**Background**

We sell robotics kits to universities and engineering schools, which buy them in class sets by tender. Lecturers want a palm-sized quadcopter drone that students build themselves, program, and fly indoors, alone or in swarms. It flies in rooms with people.

**Goals**

- Hover for 7 minutes on one charge without payload.
- Lift a 15 g payload.
- Weigh no more than 32 g ready to fly, without payload.
- Fit within a 125 mm square, measured over the turning propellers, and stand no more than 35 mm high.
- Hold its own attitude and height without outside sensors.
- Go together by hand from finished pieces, without solder, screws or tools. Motors, propellers and battery must be replaceable in the same way.

**Constraints**

- 10,000 a year.
- It must take our existing expansion boards. These have pass-through sockets for two rows of ten 0.5 mm square pins, at 2 mm pitch, with the rows 22 mm apart.
- It charges from a USB Micro-B cable and talks to a laptop by 2.4 GHz radio.
- Standing on a table, it must bear a thumb pressing on its top with 30 N.
- Use is indoors, in still air, at 10 to 35 °C.
- Lithium cells must come with a UN 38.3 test report, since we ship by air.
- This is a middle-priced product. Tenders compare us with cheaper toys, so cost matters, but not at the expense of flight.
- The maker is a small electronics firm with its own assembly room, 3D printers and light machining. It buys from suppliers of turned and sheet-metal parts, castings, springs, rubber, plastic mouldings, cut sheet goods, cable sets and circuit boards.

The designer's answer:

**What four small rotors must lift**

I budget 27 g for the aircraft. With the 15 g payload that makes 42 g, so each rotor must give 10.5 g just to hover. Every gram of structure comes out of the reserve above that.

The other load case is the thumb: 30 N on top, shared by four corners, is 7.5 N upward at each. Flight loads on the structure are tiny beside it.

**Propeller and motor together**

A geared motor could turn a larger, slower propeller, but it adds gears, a second shaft and bearings at each corner. I drive directly with a bought 7 x 16.5 mm brushed coreless motor: 14,000 rpm/V, 1 A, 0.68 mN m rated and 0.9 peak.

At 24,000 rpm the propeller takes about 0.6 mN m, or 1.5 W at the shaft. An ideal 46.7 mm disc turns that into 21 g of thrust. Small blades reach about half the ideal efficiency, which leaves 12 to 15 g.

The size sits between two failures:

- A 55 mm propeller of the same shape would still fit the 125 mm square. At equal torque, thrust falls in proportion to diameter, so 12 g becomes 10.2 g, which cannot hover with the payload.
- A 35 mm propeller at equal power loses 17%, and 12 g becomes 9.9 g.

The shafts stand 46 mm from the centre, 65 mm from their neighbours. The tips clear each other by 18 mm, and the swept square is 112 mm. Diagonal pairs turn the same way, so the four torques cancel and a speed difference gives yaw.

**The circuit board is the airframe**

The plain alternative is a moulded cross that carries a small board. Four nylon arms of 46 x 5 x 3 mm weigh about 3 g. Extending the board's own arms from 20 to 40 mm costs about 0.8 g and saves the fastenings, so the board becomes the frame.

It is FR4, 1.6 mm thick, with arms 3 mm wide. Arcs of 27 mm radius join them. The worst section is near the motor mount's innermost bearing on the arm's top: 7.5 N x 23.3 mm / 1.28 mm³ is about 137 MPa, under half of FR4's bending strength along its weave, which the arms must follow on the maker's panel. The mount's grip adds a little. A thumb on the holder's corner would put 12.5 N on one foot and 228 MPa in its arm, still under FR4's 345 MPa crosswise. The board is routed, so the outline costs no tooling.

The radio antenna sits on a narrow tab at the front, ahead of the main copper. The USB socket is at the rear, underneath.

**Holding a motor without screws**

Gluing the motors to the arms would be lightest, but a worn motor could not be changed. A split clamp would need a screw to close it. So each motor presses into a moulded nylon cup, and the cup's sleeve slides over the end of the arm. The same piece carries two legs.

Can and moulding vary by hundredths of a millimetre and the board's thickness by a tenth, so plain faces would be loose or split. Small V-ribs do the gripping and crush to suit. Eight in the cup stand at 6.88 mm across for a 7 mm can. More centre the arm from the sides, and four under the roof press it down on two floors, which keeps the rotor's axis upright. Two detents drop into notches in the arm.

At 40,000 mounts a year an injection mould pays. A closed sleeve would need a sliding core. Two windows in the roof, with the floors below them, let a plain two-part mould form the whole channel. Hooks under the windows hold the motor's leads.

**Propellers in two hands**

The propellers are injection moulded in PA6, gated on the hub. The 0.75 mm bore presses onto the 0.8 mm shaft. The bore is held to ±0.03 mm so that the widest still interferes by 0.02 mm. The two hands look alike, so the clockwise one has a ring sunk under its hub.

**The battery between the pin rows**

Pins 22 mm apart leave room for a cell 20 mm wide. I buy a 250 mAh pouch with a protection board. It clears the lower sockets by 0.5 mm and the pins by 0.75 mm.

It could hang below the frame. Pad, cell, holder and sockets stack to 11.2 mm, and the board's underside is 12.8 mm up, so the stack would land 1.6 mm off the floor. On top it is clear of the floor and easy to change.

A foam pad, die cut, lies under the cell. A holder board with two pass-through sockets slides down the pins and squeezes the pad from 2.4 to 1.6 mm. That presses the cell with about 3.6 N. There is no strap, and a hard crash can still shift it. The pad has a window round the inertial sensor and a slot that leads air to the barometer. The holder is a second FR4 board, because the sockets solder straight to it.

An expansion board takes the holder's place and holds the cell itself. With the holder fitted, the pins stand only 1.2 mm out of its sockets.

**Wiring**

Each motor has a twisted pair that ends in a two-way 1.25 mm plug under its arm. All four sockets are wired alike; the clockwise motors have their leads crossed in the plug, so each motor turns its own way in any socket.

The battery can give 0.25 Ah x 25 = 6.25 A, against 4.3 A at full throttle. Its keyed plug is rated for 9 A. The socket it plugs into lies partly under the battery's rear end, 0.4 mm above the body of a charging cable's plug.

**Putting it together**

The board supplier solders everything, including the battery socket's pigtail. The student then:

1. presses each motor into its mount, lays its leads in the hooks and slides the mount on the arm;
2. plugs in the motor and presses on the propeller;
3. sticks down the pad and pushes the pin strips up through the frame;
4. lays in the battery, presses on the holder and connects the plug.

One corner's motor or propeller comes off without touching the other three.

**Check against the brief**

- Flight time, 7 minutes: to be tested. 0.25 Ah x 3.7 V / 7.8 W is 7.1 minutes, with almost no margin and the cell drained flat. Mass or hover power must come down before release.
- Payload, 15 g: to be tested. At 12 g a rotor the reserve is only 14%, and that at 4.2 V. At 3.7 V the motor, which draws 1.5 A blocked, slows to about 22,200 rpm and 12 g becomes 10.3 g, too little to hover. This is the design's weakest point, and the first propellers must be measured. Unless they give clearly more than 12 g, the propeller, motor or mass must change.
- Mass, 32 g: met, 27 g.
- Size, 125 mm square and 35 mm high: met, 112 mm square and 29 mm high.
- Attitude and height: sensors fitted; control to be tested.
- Assembly by hand: no solder, screws or tools. Sliding on a mount may take about 45 N, and pressing a motor into the tightest cup about 65 N, to be tested with students. So are pulling off a motor or propeller by hand, and the crushed ribs' grip on the next motor.
- Expansion boards: the pins suit one at a time, in place of the holder. Whether each existing board holds the cell is to be tested. Stacking needs longer pins.
- USB charging and radio: provided, to be tested, the radio also with a swarm. The antenna must be tuned on the first boards.
- Thumb load, 30 N: missed. The thumb pushes the cell about 0.4 mm further into the pad, which is then packed over the chips. The arms are strong enough, but the mount's outer floor is closer to its limit, above all in damp nylon: by leverage it takes 2.3 times its foot's load. Its stress has to be worked out and the floor and walls thickened to suit, and it is still to be tested.
- Indoor use, 10 to 35 °C: to be tested, with the press fits at the warm end.
- Flight among people: not shown. The propellers are bare and their tips reach 59 m/s. Guards, and their weight, have to be worked out before release.
- UN 38.3: a condition of the battery order.
- Cost: not costed. Moulds for the mount and for both hands of propeller, and one cutting die, are the main special tools.

Two more weaknesses can't stay, because a dented lithium pouch can catch fire. Only foam and friction hold the cell lengthwise, so a hard crash can shift it. The holder has no hard stop, so a strong thumb pushes the cell further into the pad, toward the chips. Before any kit is released, the frame must get hard stops for whichever board holds the cell, and broad ones for the cell's two ends, tested under the thumb and in crashes. The model below still lacks them, because three things have to be worked out first:

- A stiffer holder. On stops along the pin rows, its three cross strips, 5.2 mm wide together, would bend by 30 N x (22 mm)³ / (48 x 22,000 N/mm² x 0.43 mm⁴), about 0.7 mm, with nothing under them. The pad yields only 0.4 mm to the same thumb, so the cell would still take more than half the load.
- The rear stop. It must bear on the pouch without pushing the protection board into it, and the battery socket and its pigtail fill much of the room there.
- The weight. Closing the holder's windows would alone add 0.5 g. Hover power grows with the mass to the power 1.5, so 7.8 W becomes 8.0 W and the flight falls to 6.9 minutes. What the stops and the holder gain must be saved elsewhere.

design.py (build123d, millimetres) builds the pieces and their assembly, and ends with product, the parts list, where each made piece names the folder of its shop programs. Its other words: bodies: what moves as one, the first standing still; joins: how the copies of a body hold; joints: a tree, each at 0 in the pose drawn; cables: drawn only; order: each copy with the way it comes from, and how far; show: about six seconds of the product at work; in_place: wound, tied or threaded where it sits; carries: the load of its use; yearly: how many are made in a year; spec: the ratings, loads, sizes and flows of such a product; drives: what moves each axis; tools: tool points with their payload; balances: it walks, flies, swims or balances; tolerances: datums, sizes and fits that matter, by piece.

FILE: design.py
"""Nano quadcopter: a circuit board as the frame, four coreless motors in moulded mounts, a pouch cell under a holder board."""
import functools
import math

from build123d import *


ON_Z = (Align.CENTER, Align.CENTER, Align.MIN)
UNDER_Z = (Align.CENTER, Align.CENTER, Align.MAX)

# Layout. The front is -y. Motors M1 to M4: front right, rear right, rear left, front left.
ARM_R = 46  # centre to motor shaft
ARM_ANGLES = (225, 135, 45, 315)
SPINS = (1, -1, 1, -1)  # anticlockwise from above is 1
BLADE_ANGLES = (132, 43, 134, 45)
HEIGHT = 29

# Frame board
FRAME_Z, FRAME_T = 12.8, 1.6
FRAME_TOP = FRAME_Z + FRAME_T
ARM_W, ARM_END, ARM_LEAD_IN = 3, 40, 0.4
NOTCH_AT, NOTCH_R, NOTCH_DEPTH = 37, 1, 0.35  # one in each edge of an arm, for the mount's detents
WAIST_R = 27  # the arcs that join the arms
NOSE_W, NOSE_END, NOSE_R, NOSE_BLEND = 2.2, 18.6, 0.8, 2.4  # antenna tab
EYE_X, EYE_D, EYE_HOLE, EYE_BLEND = 14.9, 3.3, 1.8, 1

# Expansion port: two rows of ten 0.5 mm square pins at 2 mm pitch
ROW_X, PINS, PIN_PITCH = 11, 10, 2
PIN, PIN_L = 0.5, 14  # above the spacer
PIN_HOLE, PIN_GRIP = 0.9, 0.04
BAR_W, BAR_H = 2, 1.2  # the pin strip's spacer
SOCKET_W, SOCKET_L, SOCKET_H = 2.1, 20.4, 1.9
CONTACT, CONTACT_H = 0.9, 1.5  # spring box inside a socket
TAIL_W, TAIL_T, TAIL_REACH = 0.55, 0.2, 1.9

# Battery, pad and holder
PAD_W, PAD_L, PAD_Y, PAD_R = 16, 22, 0.5, 1  # it lies between the board's parts and the flat of the pouch
PAD_T, PAD_SQUEEZED = 2.4, 1.6  # 3/32 inch open-cell polyurethane with a non-slip face: 3.6 N at this squeeze, 30 N at 0.4 more, packed over the chips
SENSOR_Y, PAD_WINDOW_W, PAD_WINDOW_L = 2, 6.5, 5  # a window keeps the pad off the inertial sensor
BAROMETER_AT, PAD_VENT_W = (5.3, 6.4), 4  # a slot from the window to the pad's edge leaves the barometer's port open to the air
CELL_W, CELL_L, CELL_T, CELL_FRONT = 20, 25, 6.7, -13  # a new cell; the holder slides up for one of 7
CELL_R, SEAM = 1.8, 0.15
CELL_Z = FRAME_TOP + PAD_SQUEEZED
CELL_REAR = CELL_FRONT + CELL_L
TAPE_FRONT, TAPE_END, TAPE_T, TAPE_R = 7, 15.4, 0.1, 0.8  # flat glass-fibre tape: over the cell's top, round the protection board and back under the cell
TAPE_TEETH, TOOTH_PITCH, TOOTH_DEPTH = 10, 1.6, 0.6  # its cut edge
SHOULDER_Z, SHOULDER_RUN, SHOULDER_R = 3.7, 1.7, 1.5  # the pouch's shoulder slopes up to the protection board
GUARD_W, GUARD_L, GUARD_T, GUARD_CHIP_H = 16, 2.6, 0.6, 1.1
OUTLET_Y, OUTLET_Z = 13.6, 5.3  # the leads leave the taped end on its left side
HOLDER_W, HOLDER_L, HOLDER_T, HOLDER_R = 27, 20.8, 1, 0.3
HOLDER_Z = CELL_Z + CELL_T
WINDOW_W, WINDOW_L, WINDOW_PITCH, WINDOW_R = 16.6, 7.8, 9.6, 0.6

# Battery plug and socket: two ways at 2 mm pitch, keyed
POWER_PITCH, POWER_WIRE, POWER_R = 2, 1.4, 0.6
POWER_AT, POWER_TURN = (6.4, 18, 17.7), 30  # they lie flat, tucked under the taped end, 0.4 above the 10.6 x 8.5 overmould of a USB Micro-B plug
POWER_PLUG_L, POWER_SOCKET_L, POWER_W, POWER_H, POWER_NOSE = 4.5, 5.5, 4.4, 3, 3
PIGTAIL_HOLES, PIGTAIL_HOLE = ((-6.6, 13.05), (-8.6, 13.5)), 0.9  # plus, minus
RELIEF_D, RELIEF_H = 2.1, 1  # adhesive that keeps bending off the pigtail's solder joints
LOOP_AT, LOOP_R, LOOP_Z = (13.8, 19.9), 2.7, 19.6  # the battery leads' loop

# Motor, 7 x 16.5 coreless; z = 0 is the can's top face
MOTOR_D, MOTOR_L, MOTOR_TOP, CAN_R = 7, 16.5, 24.8, 0.45
SHAFT_D, SHAFT_OUT = 0.8, 3.5
CAN_WALL, NECK_D, NECK_L = 0.45, 2.6, 1.4  # the wall returns the magnet's flux
TUBE_D, TUBE_BORE, TUBE_L = 2, 1.6, 12.7
SLEEVE_L, SLEEVE_PLAY = 1.3, 0.03
MAGNET_D, MAGNET_L = 4.2, 10.5
COIL_D, COIL_BORE, COIL_TOP, COIL_L = 5.8, 4.5, -0.9, 13
FLANGE_TOP, FLANGE_T, BARREL_D, BARREL_L = -12.9, 0.7, 1.4, 1.8  # commutator hub
SEGMENTS, SEGMENT_T, SEGMENT_GAP = 5, 0.12, 8
CAP_L, CAP_FLOOR, CAP_POCKET = 2.2, 0.9, 4.8
BRUSH_T, BRUSH_H, BRUSH_Z = 0.08, 0.6, -15.2
LEAD_D, LEAD_PITCH, LEAD_X, LEAD_SAG = 0.6, 1.25, -1.4, 1.7

# Motor socket and plug: PicoBlade, two ways at 1.25 mm pitch, right angle; x runs out along the arm
JACK_AT, JACK_HOLE, JACK_PIN = 17.7, 0.5, 0.32
JACK_W, JACK_H, JACK_BACK, JACK_MOUTH = 4.25, 3.5, -1.05, 4.45
PLUG_W, PLUG_H, PLUG_IN, PLUG_OUT, PLUG_Z, PLUG_GRIP = 3.2, 1.8, 3, 0.9, -2.1, 0.06  # passes 0.4 under the mount's fork

# The mounts grip by V-ribs, whose crests crush and so take up the scatter of mould, can and board
RIB_ANGLE, RIB_H = 60, 0.4
CAN_CRUSH, SIDE_CRUSH, ROOF_CRUSH = 0.06, 0.03, 0.15  # how far a crest stands into the can, the arm's edge and the arm's top

# Motor mount; the origin lies on the floor under the motor, and +x points away from the frame
CUP_D, WALL, FLOOR_T = 8.6, 0.6, 0.8
CUP_TOP, CUP_BOTTOM = 16.4, 7.3
CUP_DRAFT, CUP_LEAD_IN, CUP_NOTCH, CUP_CHAMFER = 0.06, 0.5, 1.2, 0.25
CUP_BORE, CUP_MOUTH = 7.04, 7.18  # drafted, and clear of the can
CUP_LIMITS = (-0.06, 0.03)  # under and over, on the bore and across its ribs: they grip every can, also warm and damp
CUP_RIBS, SEAT_L = 8, 2.8  # the ribs' crests are straight over the seat and run out at the mouth
LEDGE_Z, LEDGE_HOLE = MOTOR_TOP - MOTOR_L, 5.2
PLAY, HEADROOM = 0.1, 0.2  # between its ribs the channel clears the arm at each side, and above even a board 10% too thick
PARTING_Z, ROOF_Z = FRAME_Z - FLOOR_T, FRAME_TOP + HEADROOM
SLEEVE_TOP = ROOF_Z + WALL
SLEEVE_W, SLEEVE_ROUND = ARM_W + 2 * (PLAY + WALL), 0.25
TAPER_X, SLEEVE_ROOT_W = -14, 5.2  # from the middle bridge on, the side walls thicken toward this width at the motor's axis
SLEEVE_RIBS, RIB_PITCH, RIBS_X = 12, 1, -12.7
ROOF_RIBS, ROOF_RIB_Y, ROOF_RAMP = ((-18.4, -17.9), (-12.7, -11.7)), 1, 1  # from, to; they press the arm down on the floors
DETENT_X, DETENT_CATCH = NOTCH_AT - ARM_R + 0.25, 0.1  # just short of the notch's outer flank when the arm is home
FORK_X, FORK_ROOT = -23.5, -19.8  # the cheeks follow the arm's flare and slope down to the board's top
CHEEK_X, CHEEK_GRIP = -20.8, 0.05  # from here to their tips they spring against the flare
THROAT_L, THROAT_W = 4.5, 5.2  # half an ellipse opens the roof between them
WINDOWS, SHUT_OFF = ((-17.4, -13.9), (-11, -7.5)), 4  # from, to; the lean of all that is formed through them
FLOOR_L, FLOOR_LEAD_IN, FLOOR_SLIT = 1.8, 0.2, 1.4  # at the outer end of each window; the outer floor is slit, so that the detents can spring
HOOK_SIDES = (1, -1)  # at the inner end of each window
HOOK_W, HOOK_DROP, HOOK_T, HOOK_TIP = 1, 0.7, 0.6, -0.9
GUSSET_H, GUSSET_W, SLEEVE_BLEND = 1.9, 0.8, 1.5
LEG_ANGLE, LEG_T, LEG_FOOT_T, LEG_BLEND = 36, 1.25, 1, 0.2
LEG_R, LEG_TOE, LEG_HEEL, LEG_SHOULDER = 7.3, 6.95, 4.1, 15

# Propeller, 47 mm; z = 0 is the hub's underside
HUB_D, HUB_H, HUB_ROUND = 3.8, 3.7, 0.5
HUB_Z = HEIGHT - HUB_H
HUB_BORE, HUB_DEPTH, HUB_LEAD_IN = 0.75, 3, 0.2  # a press fit on the 0.8 shaft, whose end stops on the bore's floor
HUB_LIMITS = (-0.03, 0.03)  # under and over, on the bore: the widest still grips the shaft
GATE_D, DIMPLE_D, DIMPLE_H = 1.2, 1.8, 0.15  # the sprue is cut off in a dimple on the hub
MARK_D, MARK_W, MARK_H = 3, 0.4, 0.2  # a ring under the hub tells the clockwise hand, as a ring on the arm tells its place
CAMBER, BLADE_EDGE = 0.075, 0.3  # of the chord; thickness of the edges
BLADE = (  # radius, leading edge y and z, trailing edge y and z, thickness
    (1, 1.3, 2.5, -1.3, 1.2, 1),
    (3, 2.4, 2.9, -2.1, 0.95, 0.9),
    (5, 3.35, 3.15, -3.2, 0.6, 0.8),
    (7.5, 3.85, 3.15, -4.2, 0.3, 0.75),
    (10, 4.1, 3, -4, 0.4, 0.7),
    (13, 4.1, 2.8, -3.3, 0.8, 0.7),
    (16, 3.8, 2.6, -2.6, 1.2, 0.65),
    (19, 3.25, 2.35, -1.95, 1.5, 0.6),
    (21.2, 2.55, 2.2, -1.55, 1.65, 0.6),
    (22.5, 1.65, 2.05, -1.35, 1.7, 0.6),
    (23.3, 0.2, 1.9, -1.2, 1.75, 0.5),
)

# Parts of the frame's circuit that stand out of it
ANTENNA_Y, ANTENNA_L, ANTENNA_W, ANTENNA_H, ANTENNA_END = -16.2, 3.2, 1.6, 1.3, 0.5
USB_Y, USB_W, USB_L, USB_H, USB_SHELL = 14.1, 7.5, 5, 2.45, 0.3  # Micro-B, mouth 6.9 x 1.85
BUTTON_AT, BUTTON_TURN, BUTTON_W, BUTTON_L, BUTTON_H = (-9.4, -13.65), 19, 3, 2.5, 1.2  # B3U-3000P, beyond the pouch's flat; its plunger overhangs the board's edge
PLUNGER_W, PLUNGER_OUT, PLUNGER_H = 1.7, 0.7, 0.7
COAX_AT, COAX_BASE, COAX_D, COAX_H = (-2.3, -10.8), 2.6, 2, 1.25  # U.FL, under the board
LIGHT_R = 21  # the lights lie across the arms


def pin_places(x=0):
    return [(x, (n - (PINS - 1) / 2) * PIN_PITCH) for n in range(PINS)]


def on_arm(angle, along, across=0):
    """A point of the plan, given along an arm and across it."""
    c, s = math.cos(math.radians(angle)), math.sin(math.radians(angle))
    return along * c - across * s, along * s + across * c


def cross(width, waist):
    """Four arms along x and y, joined by arcs."""
    with BuildSketch(mode=Mode.PRIVATE) as plan:
        Rectangle(2 * ARM_R, width)
        Rectangle(width, 2 * ARM_R)
        fillet(plan.vertices().filter_by(lambda v: abs(v.X) + abs(v.Y) < 2 * width), waist)
    return plan.sketch


def frame_outline():
    with BuildSketch(mode=Mode.PRIVATE) as plan:
        add(cross(ARM_W, WAIST_R), rotation=45)
        Rectangle(2 * ARM_END, 2 * ARM_END, rotation=45, mode=Mode.INTERSECT)
        chamfer(plan.vertices().filter_by(lambda v: math.hypot(v.X, v.Y) > ARM_END), ARM_LEAD_IN)
        with Locations(*[on_arm(a, NOTCH_AT, side * (ARM_W / 2 - NOTCH_DEPTH + NOTCH_R)) for a in ARM_ANGLES for side in (-1, 1)]):
            Circle(NOTCH_R, mode=Mode.SUBTRACT)
        with Locations((0, -NOSE_END / 2)):
            RectangleRounded(NOSE_W, NOSE_END, NOSE_R)
        fillet(plan.vertices().filter_by(lambda v: abs(abs(v.X) - NOSE_W / 2) < 0.01 and -ARM_END / 2 < v.Y).sort_by(Axis.Y)[-2:], NOSE_BLEND)
        SlotCenterToCenter(2 * EYE_X, EYE_D)
        fillet(plan.vertices().filter_by(lambda v: abs(abs(v.Y) - EYE_D / 2) < 0.01 and abs(v.X) < EYE_X - 0.1), EYE_BLEND)
    return plan.sketch


def holder_outline():
    with BuildSketch(mode=Mode.PRIVATE) as plan:
        RectangleRounded(HOLDER_W, HOLDER_L, HOLDER_R)
        with GridLocations(0, WINDOW_PITCH, 1, 2):
            RectangleRounded(WINDOW_W, WINDOW_L, WINDOW_R, mode=Mode.SUBTRACT)
    return plan.sketch


def make_frame_board():
    with BuildPart() as board:
        extrude(frame_outline(), FRAME_T, dir=(0, 0, 1))
        with Locations((-EYE_X, 0), (EYE_X, 0)):
            Hole(EYE_HOLE / 2)
        with Locations(*pin_places(-ROW_X), *pin_places(ROW_X)):
            Hole(PIN_HOLE / 2)
        with Locations(*[on_arm(a, JACK_AT, side * LEAD_PITCH / 2) for a in ARM_ANGLES for side in (-1, 1)]):
            Hole(JACK_HOLE / 2)
        with Locations(*PIGTAIL_HOLES):
            Hole(PIGTAIL_HOLE / 2)
    return board.part


def make_holder_board():
    with BuildPart() as board:
        extrude(holder_outline(), HOLDER_T, dir=(0, 0, 1))
        with Locations(*pin_places(-ROW_X), *pin_places(ROW_X)):
            Hole(PIN_HOLE / 2)
    return board.part


def make_battery_pad():
    with BuildPart() as pad:
        with BuildSketch() as plan:
            Rectangle(PAD_W, PAD_L)
            with Locations((0, SENSOR_Y - PAD_Y)):
                Rectangle(PAD_WINDOW_W, PAD_WINDOW_L, mode=Mode.SUBTRACT)
            with Locations((PAD_W / 2, BAROMETER_AT[1] - PAD_Y)):
                Rectangle(PAD_W, PAD_VENT_W, mode=Mode.SUBTRACT)
            fillet(plan.vertices(), PAD_R)
        extrude(amount=PAD_T)
    return pad.part


def arm_plan(grow, start, end):
    """The plan of an arm in the mount's coordinates, wider by grow on each side."""
    with BuildSketch(mode=Mode.PRIVATE) as plan:
        with Locations((-ARM_R, 0)):
            add(cross(ARM_W + 2 * grow, WAIST_R - grow))
        with Locations(((start + end) / 2, 0)):
            Rectangle(end - start, 2 * CUP_D, mode=Mode.INTERSECT)
    return plan.sketch


def rib(crush):
    """The section of a V-rib that grips a face at y = 0 from +y."""
    half = RIB_H * math.tan(math.radians(RIB_ANGLE / 2))
    with BuildSketch(mode=Mode.PRIVATE) as section:
        Polygon((0, -crush), (half, RIB_H - crush), (-half, RIB_H - crush), align=None)
    return section.sketch


def ramped_rib(plane, crush, *stations):
    """A V-rib along the plane's normal; each station is a place along it and the y of the section."""
    with BuildPart(mode=Mode.PRIVATE) as crest:
        for along, y in stations:
            with BuildSketch(plane.offset(along)):
                with Locations((0, y)):
                    add(rib(crush))
        loft(ruled=True)
    return crest.part


def window_ends(window, z):
    """Where the ends of a window, which lean inward, pass the height z."""
    lean = (ROOF_Z - z) * math.tan(math.radians(SHUT_OFF))
    return window[0] + lean, window[1] - lean


def hook_places():
    return [Pos(window_ends(window, PARTING_Z)[0] + HOOK_W / 2, 0, PARTING_Z) * Rot(0, 0, 90 - 90 * side) for window, side in zip(WINDOWS, HOOK_SIDES)]


def mount_leg():
    """A fin along +x with a round outer edge, thickest at the parting."""
    root = CUP_BORE / 2 + 0.2
    rows = ((0, LEG_HEEL + 0.3, LEG_TOE - 0.35, LEG_FOOT_T - 0.1), (0.6, LEG_HEEL, LEG_TOE, LEG_FOOT_T), (CUP_BOTTOM + 0.3, root, LEG_R - 0.12, LEG_T - 0.1),
            (PARTING_Z, root, LEG_R, LEG_T), (LEG_SHOULDER - 0.7, root, LEG_R - 0.08, LEG_T - 0.06), (LEG_SHOULDER, root, LEG_R - 0.6, LEG_T - 0.1),
            (CUP_TOP - 0.2, root, CUP_D / 2 + 0.3, LEG_T - 0.16))  # height, inner and outer radius, thickness
    with BuildPart(mode=Mode.PRIVATE) as leg:
        for z, inner, outer, thick in rows:
            with BuildSketch(Plane.XY.offset(z)):
                with BuildLine():
                    nose = outer - thick / 2
                    Polyline((nose, thick / 2), (inner, thick / 2), (inner, -thick / 2), (nose, -thick / 2))
                    ThreePointArc((nose, -thick / 2), (outer, 0), (nose, thick / 2))
                make_face()
        loft(ruled=True)
    return leg.part


def mount_hook(room=False):
    """Hangs from the sleeve's wall at +y; its toe reaches under the leads. With room: their room in it, which lies clear of the ribs above."""
    back, crest = ARM_W / 2 + WALL, ARM_W / 2 - 2 * SIDE_CRUSH
    with BuildPart(mode=Mode.PRIVATE) as hook:
        with BuildSketch():
            with Locations((0, (back + HOOK_TIP) / 2)):
                Rectangle(HOOK_W, back - HOOK_TIP)
        extrude(amount=-HOOK_DROP - HOOK_T, taper=SHUT_OFF)
        with BuildSketch(Plane.YZ):
            Polygon((HOOK_TIP, 0), (HOOK_TIP, -HOOK_DROP), (crest - 0.3, -HOOK_DROP), (crest, 0), align=None)
        extrude(amount=HOOK_W, both=True, mode=Mode.INTERSECT if room else Mode.SUBTRACT)
    return hook.part


def mount_sleeve():
    """The sleeve's outside: it blends into the cup, and its fork slopes down to the board."""
    with BuildPart(mode=Mode.PRIVATE) as sleeve:
        with BuildSketch(Plane.XY.offset(PARTING_Z)) as plan:
            add(arm_plan(PLAY + WALL, FORK_X, TAPER_X))
            Polygon((TAPER_X, -SLEEVE_W / 2), (0, -SLEEVE_ROOT_W / 2), (0, SLEEVE_ROOT_W / 2), (TAPER_X, SLEEVE_W / 2), align=None)
            Circle(CUP_D / 2 - CUP_DRAFT)
            fillet(plan.vertices().filter_by_position(Axis.X, TAPER_X - 1, TAPER_X + 1), WAIST_R)
            fillet(plan.vertices().filter_by_position(Axis.X, ARM_END - ARM_R, 0), SLEEVE_BLEND)
        extrude(amount=SLEEVE_TOP - PARTING_Z, taper=0.5)
        with BuildSketch(Plane.XZ):
            with BuildLine():
                slope = TangentArc((FORK_ROOT + 0.5, SLEEVE_TOP), (FORK_X, FRAME_TOP), tangent=(-1, 0))
                Polyline(slope @ 1, (FORK_X, SLEEVE_TOP), slope @ 0)
            make_face()
        extrude(amount=CUP_D, both=True, mode=Mode.SUBTRACT)
        fillet(sleeve.edges().filter_by(lambda e: min(v.Z for v in e.vertices()) > FRAME_TOP - 0.1 and (abs(e.center().Y) > ARM_W / 2 or e.center().X > TAPER_X)), SLEEVE_ROUND)
    return sleeve.part


def make_motor_mount():
    arm_end = ARM_END - ARM_R
    with BuildPart() as mount:
        # Cup and legs
        with BuildSketch(Plane.XZ):
            Polygon((0, CUP_BOTTOM), (CUP_D / 2 - CUP_DRAFT, CUP_BOTTOM), (CUP_D / 2, PARTING_Z), (CUP_D / 2 - CUP_DRAFT, CUP_TOP), (0, CUP_TOP), align=None)
        revolve(axis=Axis.Z)
        chamfer(mount.edges().group_by(Axis.Z)[0], CUP_CHAMFER)
        with Locations(Rot(0, 0, LEG_ANGLE), Rot(0, 0, -LEG_ANGLE)):
            add(mount_leg())
        fillet(mount.edges(Select.NEW), LEG_BLEND)
        # Sleeve, with a gusset to the cup
        add(mount_sleeve())
        with BuildSketch(Plane.XZ):
            Polygon((arm_end, PARTING_Z), (-CUP_BORE / 2, PARTING_Z - GUSSET_H), (-CUP_BORE / 2, PARTING_Z), align=None)
        extrude(amount=GUSSET_W / 2, both=True)
        # The arm's ribbed channel is open below and, at the windows and the fork, above
        with BuildSketch(Plane.XY.offset(PARTING_Z)):
            add(arm_plan(-CHEEK_GRIP, FORK_X - 1, CHEEK_X))
            add(arm_plan(PLAY, CHEEK_X, arm_end))
            with Locations((RIBS_X, 0)):
                with GridLocations(RIB_PITCH, 0, SLEEVE_RIBS, 1):
                    with PolarLocations(ARM_W / 2, 2, start_angle=90):
                        add(rib(SIDE_CRUSH), rotation=-90, mode=Mode.SUBTRACT)
            with Locations((DETENT_X, 0)):
                with PolarLocations(ARM_W / 2 - DETENT_CATCH + NOTCH_R, 2, start_angle=90):
                    Circle(NOTCH_R, mode=Mode.SUBTRACT)
        extrude(amount=ROOF_Z - PARTING_Z, mode=Mode.SUBTRACT)
        with BuildSketch(Plane.XZ):
            for window in WINDOWS:
                start, end = window_ends(window, SLEEVE_TOP)
                Polygon((window[0], ROOF_Z), (window[1], ROOF_Z), (end, SLEEVE_TOP), (start, SLEEVE_TOP), align=None)
        extrude(amount=ARM_W / 2 + PLAY, both=True, mode=Mode.SUBTRACT)
        with BuildSketch(Plane.XY.offset(ROOF_Z)):
            with Locations((FORK_ROOT - THROAT_L, 0)):
                Ellipse(THROAT_L, THROAT_W / 2)
            add(arm_plan(PLAY, FORK_X - 1, arm_end), mode=Mode.INTERSECT)
        extrude(amount=WALL, mode=Mode.SUBTRACT)
        # Floors with a lead-in, and the ribs under the roof that press the arm on them
        with BuildSketch(Plane.XZ):
            for window in WINDOWS:
                low, high = window_ends(window, PARTING_Z)[1], window_ends(window, FRAME_Z)[1]
                start = low - FLOOR_L
                Polygon((start, PARTING_Z), (low, PARTING_Z), (high, FRAME_Z), (start + 2 * FLOOR_LEAD_IN, FRAME_Z), (start, FRAME_Z - FLOOR_LEAD_IN), align=None)
        extrude(amount=(ARM_W + WALL) / 2, both=True)
        with Locations((sum(WINDOWS[1]) / 2, 0, PARTING_Z)):
            Box(WINDOWS[1][1] - WINDOWS[1][0], FLOOR_SLIT, FLOOR_T, align=ON_Z, mode=Mode.SUBTRACT)
        for start, end in ROOF_RIBS:
            with GridLocations(0, 2 * ROOF_RIB_Y, 1, 2):
                add(ramped_rib(Plane.YZ, ROOF_CRUSH, (start - ROOF_RAMP, FRAME_TOP + RIB_H), (start, FRAME_TOP), (end, FRAME_TOP)))
        # Lead hooks, one from each side
        with Locations(*hook_places()):
            add(mount_hook())
        # Motor seat with its lead-in, ledge, ribs and notch
        with BuildSketch(Plane.XZ):
            Polygon((0, CUP_BOTTOM), (LEDGE_HOLE / 2, CUP_BOTTOM), (LEDGE_HOLE / 2, LEDGE_Z), (CUP_BORE / 2, LEDGE_Z),
                    (CUP_MOUTH / 2, CUP_TOP - CUP_LEAD_IN), (CUP_MOUTH / 2 + CUP_LEAD_IN / 4, CUP_TOP), (0, CUP_TOP), align=None)
        revolve(axis=Axis.Z, mode=Mode.SUBTRACT)
        with PolarLocations(0, CUP_RIBS, start_angle=180 / CUP_RIBS):
            add(ramped_rib(Plane.XY, CAN_CRUSH, (LEDGE_Z, MOTOR_D / 2), (LEDGE_Z + SEAT_L, MOTOR_D / 2), (CUP_TOP - CUP_LEAD_IN, CUP_MOUTH / 2 + 1.5 * CAN_CRUSH)))
        with Locations((-CUP_D / 2, 0, SLEEVE_TOP)):
            Box(3, CUP_NOTCH, CUP_TOP - SLEEVE_TOP, align=ON_Z, mode=Mode.SUBTRACT)
    return mount.part


def blade_line(row, side=0):
    """Points across a blade from its leading edge: the mean line, or the upper (1) or lower (-1) face."""
    x, lead_y, lead_z, trail_y, trail_z, thick = row
    points = []
    for t in (0, 0.12, 0.35, 0.65, 0.88, 1):
        bow = 4 * t * (1 - t)
        skin = (BLADE_EDGE + (thick - BLADE_EDGE) * bow ** 0.6) / 2
        points.append((x, lead_y + (trail_y - lead_y) * t, lead_z + (trail_z - lead_z) * t + bow * CAMBER * (lead_y - trail_y) + side * skin))
    return points


def blade_section(row):
    upper, lower = blade_line(row, 1), blade_line(row, -1)
    with BuildLine(mode=Mode.PRIVATE) as rim:
        Spline(*upper)
        Line(upper[-1], lower[-1])
        Spline(*lower[::-1])
        Line(lower[0], upper[0])
    return Face(rim.wire())


@functools.cache
def make_anticlockwise_propeller():
    with BuildPart(mode=Mode.PRIVATE) as blade:
        loft([blade_section(row) for row in BLADE])
    with BuildPart(mode=Mode.PRIVATE) as propeller:
        Cylinder(HUB_D / 2, HUB_H, align=ON_Z)
        fillet(propeller.edges().group_by(Axis.Z)[-1], HUB_ROUND)
        with PolarLocations(0, 2):
            add(blade.part)
        Cylinder(HUB_BORE / 2, HUB_DEPTH, align=ON_Z, mode=Mode.SUBTRACT)
        Cone(HUB_BORE / 2 + HUB_LEAD_IN, HUB_BORE / 2, HUB_LEAD_IN, align=ON_Z, mode=Mode.SUBTRACT)
        with BuildSketch(Plane.XZ):
            Polygon((GATE_D / 2, HUB_H), (GATE_D / 2, HUB_H - DIMPLE_H), (DIMPLE_D / 2 - DIMPLE_H, HUB_H - DIMPLE_H), (DIMPLE_D / 2, HUB_H), align=None)
        revolve(axis=Axis.Z, mode=Mode.SUBTRACT)
    return propeller.part


def make_clockwise_propeller():
    with BuildPart() as propeller:
        add(make_anticlockwise_propeller())
        mirror(about=Plane.XZ, mode=Mode.REPLACE)
        with BuildSketch():
            Circle(MARK_D / 2)
            Circle(MARK_D / 2 - MARK_W, mode=Mode.SUBTRACT)
        extrude(amount=MARK_H, mode=Mode.SUBTRACT)
    return propeller.part


def tube(outer, inner, top, length):
    with BuildPart() as part:
        with BuildSketch(Plane.XY.offset(top)):
            Circle(outer / 2)
            Circle(inner / 2, mode=Mode.SUBTRACT)
        extrude(amount=-length)
    return part.part


def make_motor_can():
    with BuildPart() as can:
        Cylinder(MOTOR_D / 2, MOTOR_L, align=UNDER_Z)
        fillet(can.edges().group_by(Axis.Z)[-1], CAN_R)
        with BuildSketch(Plane.XY.offset(-CAN_WALL)):
            Circle(MOTOR_D / 2 - CAN_WALL)
        extrude(amount=-MOTOR_L, mode=Mode.SUBTRACT)
        Cylinder(NECK_D / 2, NECK_L, align=UNDER_Z)
        Hole(TUBE_D / 2)
    return can.part


def make_motor_tube():
    return tube(TUBE_D, TUBE_BORE, 0, TUBE_L)


def make_motor_bearing():
    return tube(TUBE_BORE, SHAFT_D + SLEEVE_PLAY, 0, SLEEVE_L)


def make_motor_magnet():
    return tube(MAGNET_D, TUBE_D, MAGNET_L - TUBE_L, MAGNET_L)


def make_motor_winding():
    return tube(COIL_D, COIL_BORE, COIL_TOP, COIL_L)


def make_motor_shaft():
    with BuildPart() as shaft:
        with Locations((0, 0, SHAFT_OUT)):
            Cylinder(SHAFT_D / 2, SHAFT_OUT + MOTOR_L - CAP_FLOOR, align=UNDER_Z)
        chamfer(shaft.edges().filter_by(GeomType.CIRCLE), 0.1)
    return shaft.part


def make_motor_hub():
    with BuildPart() as hub:
        with Locations((0, 0, FLANGE_TOP)):
            Cylinder(COIL_BORE / 2, FLANGE_T, align=UNDER_Z)
            Cylinder(BARREL_D / 2, FLANGE_T + BARREL_L, align=UNDER_Z)
            Hole(SHAFT_D / 2)
    return hub.part


def make_motor_commutator():
    barrel, under = BARREL_D / 2, FLANGE_TOP - FLANGE_T
    with BuildPart() as segment:
        with BuildSketch(Plane.XZ):  # the riser under the flange reaches the winding
            Polygon((barrel, under), (barrel, under - BARREL_L), (barrel + SEGMENT_T, under - BARREL_L), (barrel + SEGMENT_T, under - SEGMENT_T),
                    (COIL_BORE / 2, under - SEGMENT_T), (COIL_BORE / 2, under), align=None)
        revolve(axis=Axis.Z, revolution_arc=360 / SEGMENTS - SEGMENT_GAP)
    with BuildPart() as commutator:
        with PolarLocations(0, SEGMENTS):
            add(segment.part)
    return commutator.part


def make_motor_cap():
    with BuildPart() as cap:
        with Locations((0, 0, -MOTOR_L)):
            Cylinder(MOTOR_D / 2 - CAN_WALL, CAP_L, align=ON_Z)
        with Locations((0, 0, CAP_FLOOR - MOTOR_L)):
            Cylinder(CAP_POCKET / 2, CAP_L, align=ON_Z, mode=Mode.SUBTRACT)
        with Locations((0, 0, -MOTOR_L)):
            with PolarLocations(0, 2):
                with Locations((LEAD_X, BARREL_D / 2 + SEGMENT_T + BRUSH_T / 2)):
                    Box(LEAD_D, BRUSH_T, CAP_FLOOR, align=ON_Z, mode=Mode.SUBTRACT)  # seats of the brushes' tags
    return cap.part


def make_motor_brush():
    """A leaf that lies on the commutator; its tag goes down through the cap to the lead."""
    tag, top = LEAD_X - LEAD_D / 2, BRUSH_Z + BRUSH_H
    with BuildPart() as brush:
        with BuildSketch(Plane.XZ.offset(-BARREL_D / 2 - SEGMENT_T)):
            Polygon((tag, -MOTOR_L), (tag + LEAD_D, -MOTOR_L), (tag + LEAD_D, BRUSH_Z), (BARREL_D / 2, BRUSH_Z), (BARREL_D / 2, top), (tag, top), align=None)
        extrude(amount=-BRUSH_T)
    return brush.part


def make_motor_socket():
    """Hangs under the board, whose underside is z = 0."""
    with BuildPart() as socket:
        with Locations(((JACK_BACK + JACK_MOUTH) / 2, 0)):
            Box(JACK_MOUTH - JACK_BACK, JACK_W, JACK_H, align=UNDER_Z)
        with Locations((JACK_MOUTH - PLUG_IN / 2, 0, PLUG_Z)):
            Box(PLUG_IN, PLUG_W, PLUG_H, mode=Mode.SUBTRACT)
            with Locations((0, 0, -PLUG_H / 2)):
                Box(PLUG_IN, 0.8, 1, mode=Mode.SUBTRACT)  # keyway
        add(make_motor_socket_pins(), mode=Mode.SUBTRACT)
    return socket.part


@functools.cache
def make_motor_socket_pins():
    with BuildPart(mode=Mode.PRIVATE) as pins:
        with GridLocations(0, LEAD_PITCH, 1, 2):
            with Locations((0, 0, PLUG_Z - JACK_PIN / 2)):
                Box(JACK_PIN, JACK_PIN, FRAME_T - PLUG_Z + 0.7, align=ON_Z)
            with Locations(((JACK_MOUTH - 1) / 2, 0, PLUG_Z)):
                Box(JACK_MOUTH - 1, JACK_PIN, JACK_PIN)
            with Locations((0, 0, FRAME_T)):
                Cone(0.42, 0.24, 0.4, align=ON_Z)  # the solder is drawn as part of the pin
            Cylinder(JACK_HOLE / 2, FRAME_T, align=ON_Z)
    return pins.part


def make_motor_plug():
    with BuildPart() as plug:
        with Locations((JACK_MOUTH - PLUG_IN / 2, 0, PLUG_Z)):
            Box(PLUG_IN, PLUG_W + PLUG_GRIP, PLUG_H + PLUG_GRIP)
            with Locations((0, 0, -PLUG_H / 2)):
                Box(PLUG_IN, 0.7, 0.7)  # key
        with Locations((JACK_MOUTH + PLUG_OUT / 2, 0, PLUG_Z - 0.2)):
            Box(PLUG_OUT, JACK_W, PLUG_H + 0.4)  # grip
        with BuildSketch(Plane.YZ.offset(JACK_MOUTH - PLUG_IN)):
            with Locations((-LEAD_PITCH / 2, PLUG_Z), (LEAD_PITCH / 2, PLUG_Z)):
                Rectangle(JACK_PIN, JACK_PIN)
        extrude(amount=PLUG_IN - 0.8, mode=Mode.SUBTRACT)
    return plug.part


@functools.cache
def socket_contacts():
    """Ten spring boxes, their solder tails to left and right in turn."""
    with BuildPart(mode=Mode.PRIVATE) as contacts:
        with Locations(*pin_places()):
            Box(CONTACT, CONTACT, CONTACT_H, align=ON_Z)
        with Locations(*[((-1) ** (n + 1) * TAIL_REACH / 2, y) for n, (_, y) in enumerate(pin_places())]):
            Box(TAIL_REACH, TAIL_W, TAIL_T, align=ON_Z)
    return contacts.part


def make_deck_socket():
    with BuildPart() as socket:
        Box(SOCKET_W, SOCKET_L, SOCKET_H, align=ON_Z)
        add(socket_contacts(), mode=Mode.SUBTRACT)
        with Locations(*pin_places()):
            Box(CONTACT, CONTACT, SOCKET_H, align=ON_Z, mode=Mode.SUBTRACT)
    return socket.part


def make_deck_socket_contacts():
    with BuildPart() as contacts:
        add(socket_contacts())
        with Locations(*pin_places()):
            Box(PIN - PIN_GRIP, PIN - PIN_GRIP, CONTACT_H, align=ON_Z, mode=Mode.SUBTRACT)
    return contacts.part


def make_pin_strip_bar():
    with BuildPart() as bar:
        with BuildSketch() as plan:
            with Locations(*pin_places()):
                RegularPolygon(BAR_W / 2, 8, major_radius=False, rotation=22.5)
                Rectangle(PIN - PIN_GRIP, PIN - PIN_GRIP, mode=Mode.SUBTRACT)
        extrude(amount=BAR_H)
    return bar.part


def make_pin_strip_pins():
    with BuildPart() as pins:
        with Locations(*pin_places()):
            Box(PIN, PIN, BAR_H + PIN_L, align=ON_Z)
        chamfer(pins.edges().group_by(Axis.Z)[-1], 0.15)
    return pins.part


def battery_side(inset=0):
    """The battery seen from its side: flat on top to the end, and thinner where the protection board lies."""
    with BuildSketch(Plane.YZ, mode=Mode.PRIVATE) as side:
        foot, knee = CELL_REAR - SHOULDER_RUN / 2, CELL_REAR + SHOULDER_RUN / 2
        Polygon((CELL_FRONT - 1, 0), (foot, 0), (knee, SHOULDER_Z), (TAPE_END, SHOULDER_Z), (TAPE_END, CELL_T), (CELL_FRONT - 1, CELL_T), align=None)
        fillet(side.vertices().filter_by_position(Axis.X, CELL_REAR - SHOULDER_RUN, CELL_REAR + SHOULDER_RUN), SHOULDER_R)
        fillet(side.vertices().group_by(Axis.X)[-1], TAPE_R)
        if inset:
            offset(amount=-inset)
    return side.sketch


def taped_end(inset):
    """The battery's rear end, smaller all round by inset."""
    with BuildPart(mode=Mode.PRIVATE) as end:
        with BuildSketch(Plane.XZ.offset(-TAPE_FRONT)):
            with Locations((0, CELL_T / 2)):
                RectangleRounded(CELL_W - 2 * inset, CELL_T - 2 * inset, CELL_R - inset)
        extrude(amount=TAPE_FRONT - TAPE_END)
        extrude(battery_side(inset), CELL_W, both=True, mode=Mode.INTERSECT)
    return end.part


@functools.cache
def make_battery_tape():
    with BuildPart(mode=Mode.PRIVATE) as tape:
        add(taped_end(0))
        add(taped_end(TAPE_T), mode=Mode.SUBTRACT)
        with BuildSketch(Plane.XY.offset(CELL_T)):
            with Locations((0, TAPE_FRONT)):
                with GridLocations(TOOTH_PITCH, 0, TAPE_TEETH, 1):
                    Polygon((-TOOTH_DEPTH, 0), (TOOTH_DEPTH, 0), (0, TOOTH_DEPTH), align=None)
        extrude(amount=-TAPE_T, mode=Mode.SUBTRACT)
        with BuildSketch(Plane.YZ.offset(GUARD_W / 2)):
            with Locations((OUTLET_Y, OUTLET_Z)):
                SlotCenterToCenter(POWER_WIRE, POWER_WIRE + TAPE_T)
        extrude(amount=CELL_W, mode=Mode.SUBTRACT)
    return tape.part


def make_battery_cell():
    middle = CELL_FRONT + CELL_L / 2
    with BuildPart() as cell:
        with Locations((0, middle)):
            Box(CELL_W, CELL_L, CELL_T, align=ON_Z)
        fillet(cell.edges().filter_by(Axis.Y) + cell.faces().sort_by(Axis.Y)[0].edges(), CELL_R)
        extrude(battery_side(), CELL_W, both=True, mode=Mode.INTERSECT)
        add(make_battery_tape(), mode=Mode.SUBTRACT)  # the soft pouch yields, so that the tape lies flush
        with BuildSketch(Plane.XY.offset(CELL_T / 2)):  # the folded seam of the pouch
            with Locations((0, middle)):
                Rectangle(CELL_W, CELL_L)
            with Locations((0, middle + CELL_R)):
                RectangleRounded(CELL_W - 2 * SEAM, CELL_L + 2 * (CELL_R - SEAM), CELL_R - SEAM, mode=Mode.SUBTRACT)
        extrude(amount=SEAM, both=True, mode=Mode.SUBTRACT)
    return cell.part


def make_battery_protection_board():
    """Lies against the tape, its parts downward."""
    with BuildPart() as board:
        with Locations((0, CELL_REAR + GUARD_L / 2, CELL_T - TAPE_T)):
            Box(GUARD_W, GUARD_L, GUARD_T, align=UNDER_Z)
            with GridLocations(GUARD_W / 4, 0, 3, 1):
                Box(2.9, 1.6, GUARD_T + GUARD_CHIP_H, align=UNDER_Z)  # monitor and two switches
            with Locations((GUARD_W / 2 - GUARD_CHIP_H / 2, 0)):
                Box(GUARD_CHIP_H, GUARD_L, GUARD_T + GUARD_CHIP_H, align=UNDER_Z)  # the solder joints of both leads, drawn as one
    return board.part


def power_nose(grip=0):
    """The plug's nose, with one corner cut as its key."""
    with BuildSketch(Plane.YZ, mode=Mode.PRIVATE) as nose:
        Rectangle(POWER_W - 1 + grip, POWER_H - 1 + grip)
        chamfer(nose.vertices().group_by(Axis.Y)[-1].sort_by(Axis.X)[0], 0.6)
    return nose.sketch


def make_battery_plug():
    with BuildPart() as plug:
        with Locations((POWER_PLUG_L / 2, 0)):
            Box(POWER_PLUG_L, POWER_W, POWER_H)
        fillet(plug.edges().filter_by(Axis.X), POWER_R)
        extrude(power_nose(PLUG_GRIP), POWER_NOSE, dir=(-1, 0, 0))
    return plug.part


def make_battery_socket():
    with BuildPart() as socket:
        with Locations((-POWER_SOCKET_L / 2, 0)):
            Box(POWER_SOCKET_L, POWER_W, POWER_H)
        fillet(socket.edges().filter_by(Axis.X), POWER_R)
        extrude(power_nose(), POWER_NOSE, dir=(-1, 0, 0), mode=Mode.SUBTRACT)
    return socket.part


def make_antenna():
    with BuildPart() as chip:
        Box(ANTENNA_W, ANTENNA_L, ANTENNA_H, align=ON_Z)
        fillet(chip.edges(), 0.1)
    return chip.part


def make_usb_socket():
    """Hangs under the board, its mouth at y = 0."""
    with BuildPart() as socket:
        with BuildSketch(Plane.XZ) as shell:
            with Locations((0, -USB_H / 2)):
                Rectangle(USB_W, USB_H)
            chamfer(shell.vertices().group_by(Axis.Y)[-1], 0.9)
            fillet(shell.vertices().group_by(Axis.Y)[0], 0.5)
        extrude(amount=USB_L)
        with BuildSketch(Plane.XZ) as mouth:
            with Locations((0, -USB_H / 2)):
                Rectangle(USB_W - 2 * USB_SHELL, USB_H - 2 * USB_SHELL)
            chamfer(mouth.vertices().group_by(Axis.Y)[-1], 0.75)
        extrude(amount=3.5, mode=Mode.SUBTRACT)
        with Locations((0, -2.2, 0.9 - USB_H)):
            Box(5, 2.8, 0.6)  # tongue without its contacts
    return socket.part


def make_coaxial_socket():
    """Hangs under the board."""
    with BuildPart() as socket:
        Box(COAX_BASE, COAX_BASE, 0.35, align=UNDER_Z)
        Cylinder(COAX_D / 2, COAX_H, align=UNDER_Z)
        with BuildSketch(Plane.XY.offset(-COAX_H)):
            Circle(COAX_D / 2 - 0.15)
            Circle(0.25, mode=Mode.SUBTRACT)  # centre pin
        extrude(amount=0.8, mode=Mode.SUBTRACT)
    return socket.part


def make_power_button():
    with BuildPart() as button:
        Box(BUTTON_W, BUTTON_L, BUTTON_H, align=ON_Z)
        chamfer(button.edges().filter_by(Axis.Z), 0.25)
        with Locations((0, -BUTTON_L / 2, BUTTON_H / 2)):
            Box(PLUNGER_W, 2 * PLUNGER_OUT, PLUNGER_H)  # the plunger is drawn at rest, in one with the case
    return button.part


def make_pigtail_relief():
    with BuildPart() as bead:
        with BuildSketch():
            with BuildLine():
                centres = Line(*PIGTAIL_HOLES)
            SlotArc(centres, RELIEF_D)
            with Locations(*PIGTAIL_HOLES):
                Circle(POWER_WIRE / 2, mode=Mode.SUBTRACT)
        extrude(amount=RELIEF_H, dir=(0, 0, 1))
    return bead.part


def motor_lead(angle, side):
    """One of a motor's two leads: from its brush's tag round the cup's foot, twisted through the hooks with slack between them, into the plug. Side 1 ends in way 1."""
    run, y = PARTING_Z - HOOK_DROP / 2, side * (LEAD_D / 2 + 0.02)
    inner, outer = (place.position.X for place in hook_places())
    tag = BARREL_D / 2 + SEGMENT_T
    start = [(LEAD_X, tag, LEDGE_Z), (-1.9, 0.65, 6.85)] if side > 0 else [(-LEAD_X, -tag, LEDGE_Z), (0.6, -0.75, 6.8), (-1.3, -0.6, 6)]
    way = start + [(-3.35, 1.3 * y, 6.2), (-4.8, y, 7.1), (-5.7 + y, 0, 8.6), (-7, -y, 10.5), (outer + 1.5, -y, run - 0.1), (outer, -y, run),
                   ((inner + outer) / 2, 0, run - LEAD_SAG + y), (inner, y, run), (-19.2, 1.3 * y, 11.1),
                   (JACK_AT + JACK_MOUTH + PLUG_OUT - ARM_R, side * LEAD_PITCH / 2, FRAME_Z + PLUG_Z)]
    return [["frame", [*on_arm(angle, ARM_R + x, y), z]] for x, y, z in way]


def connector_end(along, side):
    """Where a lead enters the battery plug or socket; side 1 is the rear, black lead."""
    x, y = on_arm(POWER_TURN, along, side * POWER_PITCH / 2)
    return POWER_AT[0] + x, POWER_AT[1] + y, POWER_AT[2]


def battery_lead(side):
    """From the taped end round a loop, black above red, into the plug."""
    z = LOOP_Z + side * POWER_WIRE / 2
    loop = [(LOOP_AT[0] + x, LOOP_AT[1] + y, z - drop) for (x, y), drop in ((on_arm(a, LOOP_R + side * out), drop) for a, out, drop in ((-55, 0, 0), (0, 0, 0.2), (55, 0.4, 0.9)))]
    outlet = [(x, OUTLET_Y + side * POWER_WIRE / 2, CELL_Z + OUTLET_Z) for x in (GUARD_W / 2, CELL_W / 2)]
    way = [*outlet, (12.6, 15.4 + 0.5 * side, z + 0.7), *loop, connector_end(POWER_PLUG_L + 2, side), connector_end(POWER_PLUG_L, side)]
    return [["frame", list(p)] for p in way]


def pigtail_lead(side):
    """From the battery socket in a slack bend under the taped end, and down into the frame."""
    (x, y, z), (hole_x, hole_y) = connector_end(-POWER_SOCKET_L, side), PIGTAIL_HOLES[side > 0]
    bend = [(along, y + out + 0.15 * side, z) for along, out in ((x - 1.5, -0.6), (-2 - 0.2 * side, 0), ((x + 3 * hole_x) / 4, 1.2))]
    way = [(x, y, z), *bend, (hole_x, hole_y + 1.1, z - 0.5), (hole_x, hole_y, FRAME_TOP + RELIEF_H), (hole_x, hole_y, FRAME_TOP)]
    return [["frame", list(p)] for p in way]

if __name__ == "__main__":
    arms = [Rot(0, 0, angle) for angle in ARM_ANGLES]
    motors = [arm * Pos(ARM_R, 0, MOTOR_TOP) for arm in arms]
    jacks = [arm * Pos(JACK_AT, 0, FRAME_Z) for arm in arms]
    hubs = [Pos(*on_arm(angle, ARM_R), HUB_Z) * Rot(0, 0, turn) for angle, turn in zip(ARM_ANGLES, BLADE_ANGLES)]
    sockets = [Pos(x, 0, z) for z in (FRAME_TOP, HOLDER_Z + HOLDER_T) for x in (-ROW_X, ROW_X)]
    strips = [Pos(x, 0, FRAME_Z - BAR_H) for x in (-ROW_X, ROW_X)]
    battery, connector = Pos(0, 0, CELL_Z), Pos(*POWER_AT) * Rot(0, 0, POWER_TURN)
    mount, anticlockwise, clockwise = make_motor_mount(), make_anticlockwise_propeller(), make_clockwise_propeller()
    can, bearing_tube, bearing, magnet, cap, brush = make_motor_can(), make_motor_tube(), make_motor_bearing(), make_motor_magnet(), make_motor_cap(), make_motor_brush()
    shaft, winding, hub, commutator = make_motor_shaft(), make_motor_winding(), make_motor_hub(), make_motor_commutator()
    jack, jack_pins, plug = make_motor_socket(), make_motor_socket_pins(), make_motor_plug()
    socket, contacts, bar, pins = make_deck_socket(), make_deck_socket_contacts(), make_pin_strip_bar(), make_pin_strip_pins()
    assembly = Compound(children=[
        Pos(0, 0, FRAME_Z) * make_frame_board(),  # Frame board-1
        Pos(0, ANTENNA_Y, FRAME_TOP) * make_antenna(),  # Antenna-1
        Pos(0, USB_Y, FRAME_Z) * make_usb_socket(),  # USB socket-1
        Pos(*COAX_AT, FRAME_Z) * make_coaxial_socket(),  # Coaxial socket-1
        Pos(*BUTTON_AT, FRAME_TOP) * Rot(0, 0, BUTTON_TURN) * make_power_button(),  # Power button-1
        *[place * jack for place in jacks],  # Motor socket
        *[place * jack_pins for place in jacks],  # Motor socket pins
        *[place * plug for place in jacks],  # Motor plug
        *[arm * Pos(ARM_R, 0, 0) * mount for arm in arms],  # Motor mount
        *[place * can for place in motors],  # Motor can
        *[place * bearing_tube for place in motors],  # Motor bearing tube
        *[place * Pos(0, 0, z) * bearing for place in motors for z in (0, SLEEVE_L - TUBE_L)],  # Motor sleeve bearing
        *[place * magnet for place in motors],  # Motor magnet
        *[place * cap for place in motors],  # Motor end cap
        *[place * Rot(0, 0, turn) * brush for place in motors for turn in (0, 180)],  # Motor brush
        *[place * shaft for place in motors],  # Motor shaft
        *[place * winding for place in motors],  # Motor winding
        *[place * hub for place in motors],  # Motor commutator hub
        *[place * commutator for place in motors],  # Motor commutator
        *[place * anticlockwise for place in hubs[0::2]],  # Anticlockwise propeller
        *[place * clockwise for place in hubs[1::2]],  # Clockwise propeller
        *[place * socket for place in sockets],  # Deck socket
        *[place * contacts for place in sockets],  # Deck socket contacts
        *[place * bar for place in strips],  # Pin strip bar
        *[place * pins for place in strips],  # Pin strip pins
        Pos(0, PAD_Y, FRAME_TOP) * make_battery_pad(),  # Battery pad-1
        battery * make_battery_cell(),  # Battery cell-1
        battery * make_battery_tape(),  # Battery tape-1
        battery * make_battery_protection_board(),  # Battery protection board-1
        connector * make_battery_plug(),  # Battery plug-1
        connector * make_battery_socket(),  # Battery socket-1
        Pos(0, 0, FRAME_TOP) * make_pigtail_relief(),  # Pigtail relief-1
        Pos(0, 0, HOLDER_Z) * make_holder_board(),  # Holder board-1
    ])

MOTOR = "brushed coreless motor 7 x 16.5, shaft 0.8, 4.2 V 1 A, 14000 rpm/V"
BATTERY = "lithium polymer battery 3.7 V 0.25 Ah 25C with protection board, 7 x 20 x 30"
DECK_SOCKET = "pass-through socket 1x10, 2 mm pitch, surface mount, 1.9 mm high"
PIN_STRIP = "pin header 1x10, 2 mm pitch, 14 mm pins"
MOTOR_SOCKET = "PicoBlade 53048-0210 socket, 2 ways, 1.25 mm pitch, right angle"
AXES = (1, 2, 3, 4)
PROPELLERS = {1: "Anticlockwise propeller-1", 2: "Clockwise propeller-1", 3: "Anticlockwise propeller-2", 4: "Clockwise propeller-2"}


def rotor(n):
    return [f"Motor {part}-{n}" for part in ("shaft", "winding", "commutator hub", "commutator")]


def stator(n):
    return [f"Motor {part}-{n}" for part in ("can", "bearing tube", "magnet", "end cap")] + [f"Motor {part}-{k}" for part in ("sleeve bearing", "brush") for k in (2 * n - 1, 2 * n)]


def outward(n):
    return [*on_arm(ARM_ANGLES[n - 1], 1), 0]


def turns(*counts):
    return {f"M{n}": 360 * count * spin for n, count, spin in zip(AXES, counts, SPINS)}


UP, DOWN = [0, 0, 1], [0, 0, -1]

product = {
    "name": "Nano quadcopter drone",
    "yearly": 10000,
    "pieces": {
        "Frame board": {"folder": "frame_board", "material": "FR4", "finish": "black mask"},
        "Holder board": {"folder": "holder_board", "material": "FR4", "finish": "black mask"},
        "Motor mount": {"folder": "motor_mount", "material": "PA6", "finish": "clear"},
        "Anticlockwise propeller": {"folder": "anticlockwise_propeller", "material": "PA6", "finish": "black plastic"},
        "Clockwise propeller": {"folder": "clockwise_propeller", "material": "PA6", "finish": "black plastic"},
        "Battery pad": {"folder": "battery_pad", "material": "foam", "finish": "black foam"},
        "Motor can": {"bought": MOTOR, "material": "steel, nickel plated", "finish": "nickel", "grams": 1.28},
        "Motor bearing tube": {"bought": MOTOR, "material": "brass", "finish": "brass", "grams": 0.12},
        "Motor sleeve bearing": {"bought": MOTOR, "material": "sintered bronze", "finish": "bronze", "grams": 0.013},
        "Motor magnet": {"bought": MOTOR, "material": "neodymium N35", "finish": "dark grey paint", "grams": 0.79},
        "Motor end cap": {"bought": MOTOR, "material": "PBT", "finish": "black plastic", "grams": 0.06},
        "Motor brush": {"bought": MOTOR, "material": "silver-palladium spring strip", "finish": "gold", "grams": 0.002},
        "Motor shaft": {"bought": MOTOR, "material": "hardened stainless steel", "finish": "steel", "grams": 0.075},
        "Motor winding": {"bought": MOTOR, "material": "self-bonding copper wire", "finish": "copper", "grams": 0.42},
        "Motor commutator hub": {"bought": MOTOR, "material": "PBT", "finish": "white plastic", "grams": 0.02},
        "Motor commutator": {"bought": MOTOR, "material": "silver-clad copper", "finish": "brass", "grams": 0.025},
        "Motor socket": {"bought": MOTOR_SOCKET, "material": "nylon", "finish": "#e2d5c3 plastic", "grams": 0.07},
        "Motor socket pins": {"bought": MOTOR_SOCKET, "material": "tinned brass", "finish": "tin", "grams": 0.02},
        "Motor plug": {"bought": "PicoBlade 51021-0200 plug, 2 ways, 1.25 mm pitch", "material": "nylon", "finish": "white plastic", "grams": 0.04},
        "Deck socket": {"bought": DECK_SOCKET, "material": "LCP", "finish": "black plastic", "grams": 0.1},
        "Deck socket contacts": {"bought": DECK_SOCKET, "material": "phosphor bronze, gold flash", "finish": "gold", "grams": 0.07},
        "Pin strip bar": {"bought": PIN_STRIP, "material": "PBT", "finish": "black plastic", "grams": 0.06},
        "Pin strip pins": {"bought": PIN_STRIP, "material": "brass, gold flash", "finish": "gold", "grams": 0.32},
        "Battery cell": {"bought": BATTERY, "material": "foil pouch, lithium polymer", "finish": "#dfe4ec plastic", "grams": 6.4},
        "Battery tape": {"bought": BATTERY, "material": "glass-fibre tape", "finish": "#b4bfc0 plastic", "grams": 0.1},
        "Battery protection board": {"bought": BATTERY, "material": "circuit board", "finish": "green paint", "grams": 0.2},
        # The battery's plug and socket are bought to this rating; their outlines follow no one catalogue
        "Battery plug": {"bought": "keyed battery plug, 2 ways, 2 mm pitch, solid 1 mm contacts, 9 A", "material": "nylon", "finish": "black plastic", "grams": 0.12},
        "Battery socket": {"bought": "keyed battery socket on a pigtail, 2 ways, 2 mm pitch, solid 1 mm contacts, 9 A", "material": "nylon", "finish": "black plastic", "grams": 0.12},
        "Pigtail relief": {"bought": "bead of neutral-cure silicone adhesive", "material": "silicone", "finish": "black rubber", "grams": 0.01},
        "Antenna": {"bought": "chip antenna 2450AT18A100, 2.4 GHz", "material": "ceramic", "finish": "white plastic", "grams": 0.02},
        "USB socket": {"bought": "USB Micro-B socket, surface mount", "material": "stainless steel", "finish": "steel", "grams": 0.2},
        "Coaxial socket": {"bought": "U.FL coaxial socket, surface mount", "material": "phosphor bronze, gold flash", "finish": "gold", "grams": 0.02},
        "Power button": {"bought": "side-push tactile switch B3U-3000P, 3 x 2.5 x 1.2, travel 0.2, surface mount", "material": "stainless steel", "finish": "steel", "grams": 0.02},
    },
    "bodies": {"frame": ["Frame board-1"], **{f"rotor {n}": rotor(n) + [PROPELLERS[n]] for n in AXES}},
    "joins": [
        *[[part, "Frame board-1", "solder"] for part in ("Antenna-1", "USB socket-1", "Coaxial socket-1", "Power button-1", "Deck socket contacts-1", "Deck socket contacts-2")],
        *[[f"Deck socket contacts-{n}", "Holder board-1", "solder"] for n in (3, 4)],
        *[[f"Pin strip pins-{2 - n % 2}", f"Deck socket contacts-{n}", "press"] for n in (1, 2, 3, 4)],  # spring contacts that slide by hand
        *[[f"Pin strip bar-{n}", f"Pin strip pins-{n}", "press"] for n in (1, 2)],
        *[[f"Motor socket pins-{n}", "Frame board-1", "solder"] for n in AXES],
        *[[f"Motor plug-{n}", f"Motor socket-{n}", "press"] for n in AXES],  # spring contacts and a friction lock
        *[[f"Motor mount-{n}", "Frame board-1", "press"] for n in AXES],
        *[[f"Motor can-{n}", f"Motor mount-{n}", "press"] for n in AXES],
        *[[PROPELLERS[n], f"Motor shaft-{n}", "press"] for n in AXES],
        ["Pigtail relief-1", "Frame board-1", "glue"],
        ["Battery pad-1", "Frame board-1", "glue"],
        ["Battery cell-1", "Battery pad-1", "rests"],  # clamped between the foam and the holder, and kept there by friction
        ["Battery tape-1", "Battery cell-1", "glue"],
        ["Battery protection board-1", "Battery tape-1", "glue"],  # it is also welded to the cell's tabs, which aren't drawn
        ["Battery plug-1", "Battery socket-1", "press"],  # spring contacts, which aren't drawn
    ],
    "joints": [{"name": f"M{n}", "type": "hinge", "on": "frame", "moves": f"rotor {n}", "at": [*on_arm(ARM_ANGLES[n - 1], ARM_R), MOTOR_TOP], "axis": UP} for n in AXES],
    # Each rotor lifts 12 to 15 g at this speed, 24000 rpm, and takes 0.6 mN m
    "drives": [{"joint": f"M{n}", "by": [f"Motor can-{n}", f"Motor shaft-{n}"], "rated": 0.00068, "peak": 0.0009, "speed": 24000 * 6, "brake": False} for n in AXES],
    "tools": [{"on": "Frame board-1", "at": [0, 0, FRAME_Z], "payload_kg": 0.015}],
    "balances": True,
    "carries": [{"on": ["Holder board-1"], "newtons": 0.15}],  # the payload
    # Rails, all from the frame board:
    #   VBAT  3.0 to 4.2 V, 4.3 A at full throttle, 5.6 A at the motors' peak: battery (6.25 A), its two leads, plug (9 A), pigtail, J8. Feeds the motors; U6 charges it.
    #         Four blocked rotors draw 6 A from a full cell, whose protection board cuts off a short.
    #   VUSB  5 V, held to 0.1, 0.5 or 0.98 A by the charger U6: USB socket J7.
    #   VCOM  3.0 to 5 V, 1.5 A: from USB through U6, or from the battery through Q5, to both regulators and, through the 1 A resettable fuse F1, the expansion port.
    #   +3V0_RADIO  3.0 V, 0.2 A, always on (U7): radio processor, amplifier, antenna switch, power button SW1.
    #   +3V0  3.0 V, 0.3 A, switched (U8): flight processor, inertial sensor, barometer, memory, expansion port.
    # Motors M1 to M4, 1 A rated, 1.3 A peak, 1.5 A blocked: low-side switches Q1 to Q4 (5 A), sockets J1 to J4 (2 A with two ways on 28 AWG), a twisted pair each.
    # All four sockets have VBAT on way 1 and the switch on way 2. Way 1 takes the white lead of an anticlockwise motor and the black lead of a clockwise one, whose plug has a ring mark.
    # The sensors and the button sit on the board and need no cable. With +3V0 off, the gates' pull-downs stop all motors.
    "cables": [
        *[{"d": LEAD_D, "finish": colour, "through": motor_lead(angle, side * spin)} for angle, spin in zip(ARM_ANGLES, SPINS) for side, colour in ((1, "white plastic"), (-1, "black plastic"))],
        *[{"d": POWER_WIRE, "finish": colour, "through": lead(side)} for lead in (battery_lead, pigtail_lead) for side, colour in ((1, "black rubber"), (-1, "#e0182c plastic"))],
    ],
    "order": [
        {"put": ["Frame board-1"]},
        {"put": ["Antenna-1", "Power button-1"], "from": UP, "travel": 5},
        {"put": ["USB socket-1", "Coaxial socket-1"], "from": DOWN, "travel": 5},
        *[{"put": [f"Deck socket-{n}", f"Deck socket contacts-{n}"], "from": UP, "travel": 5} for n in (1, 2)],
        *[{"put": [f"Motor socket-{n}", f"Motor socket pins-{n}"], "from": DOWN, "travel": 8} for n in AXES],
        {"put": ["Battery socket-1"], "from": UP, "travel": 8},  # its pigtail is soldered in
        {"put": ["Pigtail relief-1"], "in_place": "poured"},
        *[step for n in AXES for step in (
            {"group": f"drive {n}", "steps": [{"put": [f"Motor mount-{n}"]}, {"put": stator(n) + rotor(n), "from": UP, "travel": 12}]},
            {"put": [f"@drive {n}"], "from": outward(n), "travel": 22},
            {"put": [f"Motor plug-{n}"], "path": [[(PLUG_IN + 0.2) * v for v in outward(n)], [0, 0, -10]]},
        )],
        {"put": list(PROPELLERS.values()), "from": UP, "travel": 8},
        {"put": ["Battery pad-1"], "from": UP, "travel": 10},
        *[{"put": [f"Pin strip bar-{n}", f"Pin strip pins-{n}"], "from": DOWN, "travel": 16} for n in (1, 2)],
        {"put": ["Battery cell-1", "Battery tape-1", "Battery protection board-1"], "from": UP, "travel": 15},
        {"group": "holder", "steps": [{"put": ["Holder board-1"]}, *[{"put": [f"Deck socket-{n}", f"Deck socket contacts-{n}"], "from": UP, "travel": 5} for n in (3, 4)]]},
        {"put": ["@holder"], "from": UP, "travel": 10},
        {"put": ["Battery plug-1"], "from": [*on_arm(POWER_TURN, 1), 0], "travel": 6},
    ],
    "show": [
        {"light": True, "seconds": 0.5},
        {"move": turns(1, 0, 0, 0), "seconds": 0.4},  # the start-up test turns each motor in its order
        {"move": turns(1, 1, 0, 0), "seconds": 0.4},
        {"move": turns(1, 1, 1, 0), "seconds": 0.4},
        {"move": turns(1, 1, 1, 1), "seconds": 0.4},
        {"move": turns(7, 7, 7, 7), "seconds": 2, "steady": True},  # climb
        {"move": turns(14, 12, 14, 12), "seconds": 2, "steady": True},  # yaw: one diagonal runs faster
    ],
    # The board is ordered to 0.12 in thickness: the roof ribs then grip an arm of any routed width
    "tolerances": {
        "Frame board": {"datums": [[0, 0, 0]], "features": [{"at": [*on_arm(ARM_ANGLES[0], ARM_R + RIBS_X), FRAME_T], "place": 0.12}]},
        "Motor mount": {"features": [{"at": [0, 0, PARTING_Z], "d": (CUP_BORE + CUP_MOUTH) / 2, "size": list(CUP_LIMITS)}]},
        **{f"{hand} propeller": {"features": [{"at": [0, 0, HUB_DEPTH / 2], "d": HUB_BORE, "size": list(HUB_LIMITS)}]} for hand in ("Anticlockwise", "Clockwise")},
    },
    "spec": {"grams": 27, "size": [None, None, HEIGHT], "volts": 3.7, "watts": 7.8, "run_hours": 7 / 60,
             "loads": [{"on": "Holder board-1", "newtons": 30, "way": DOWN}]},  # a thumb presses the holder on while it stands on its feet
}
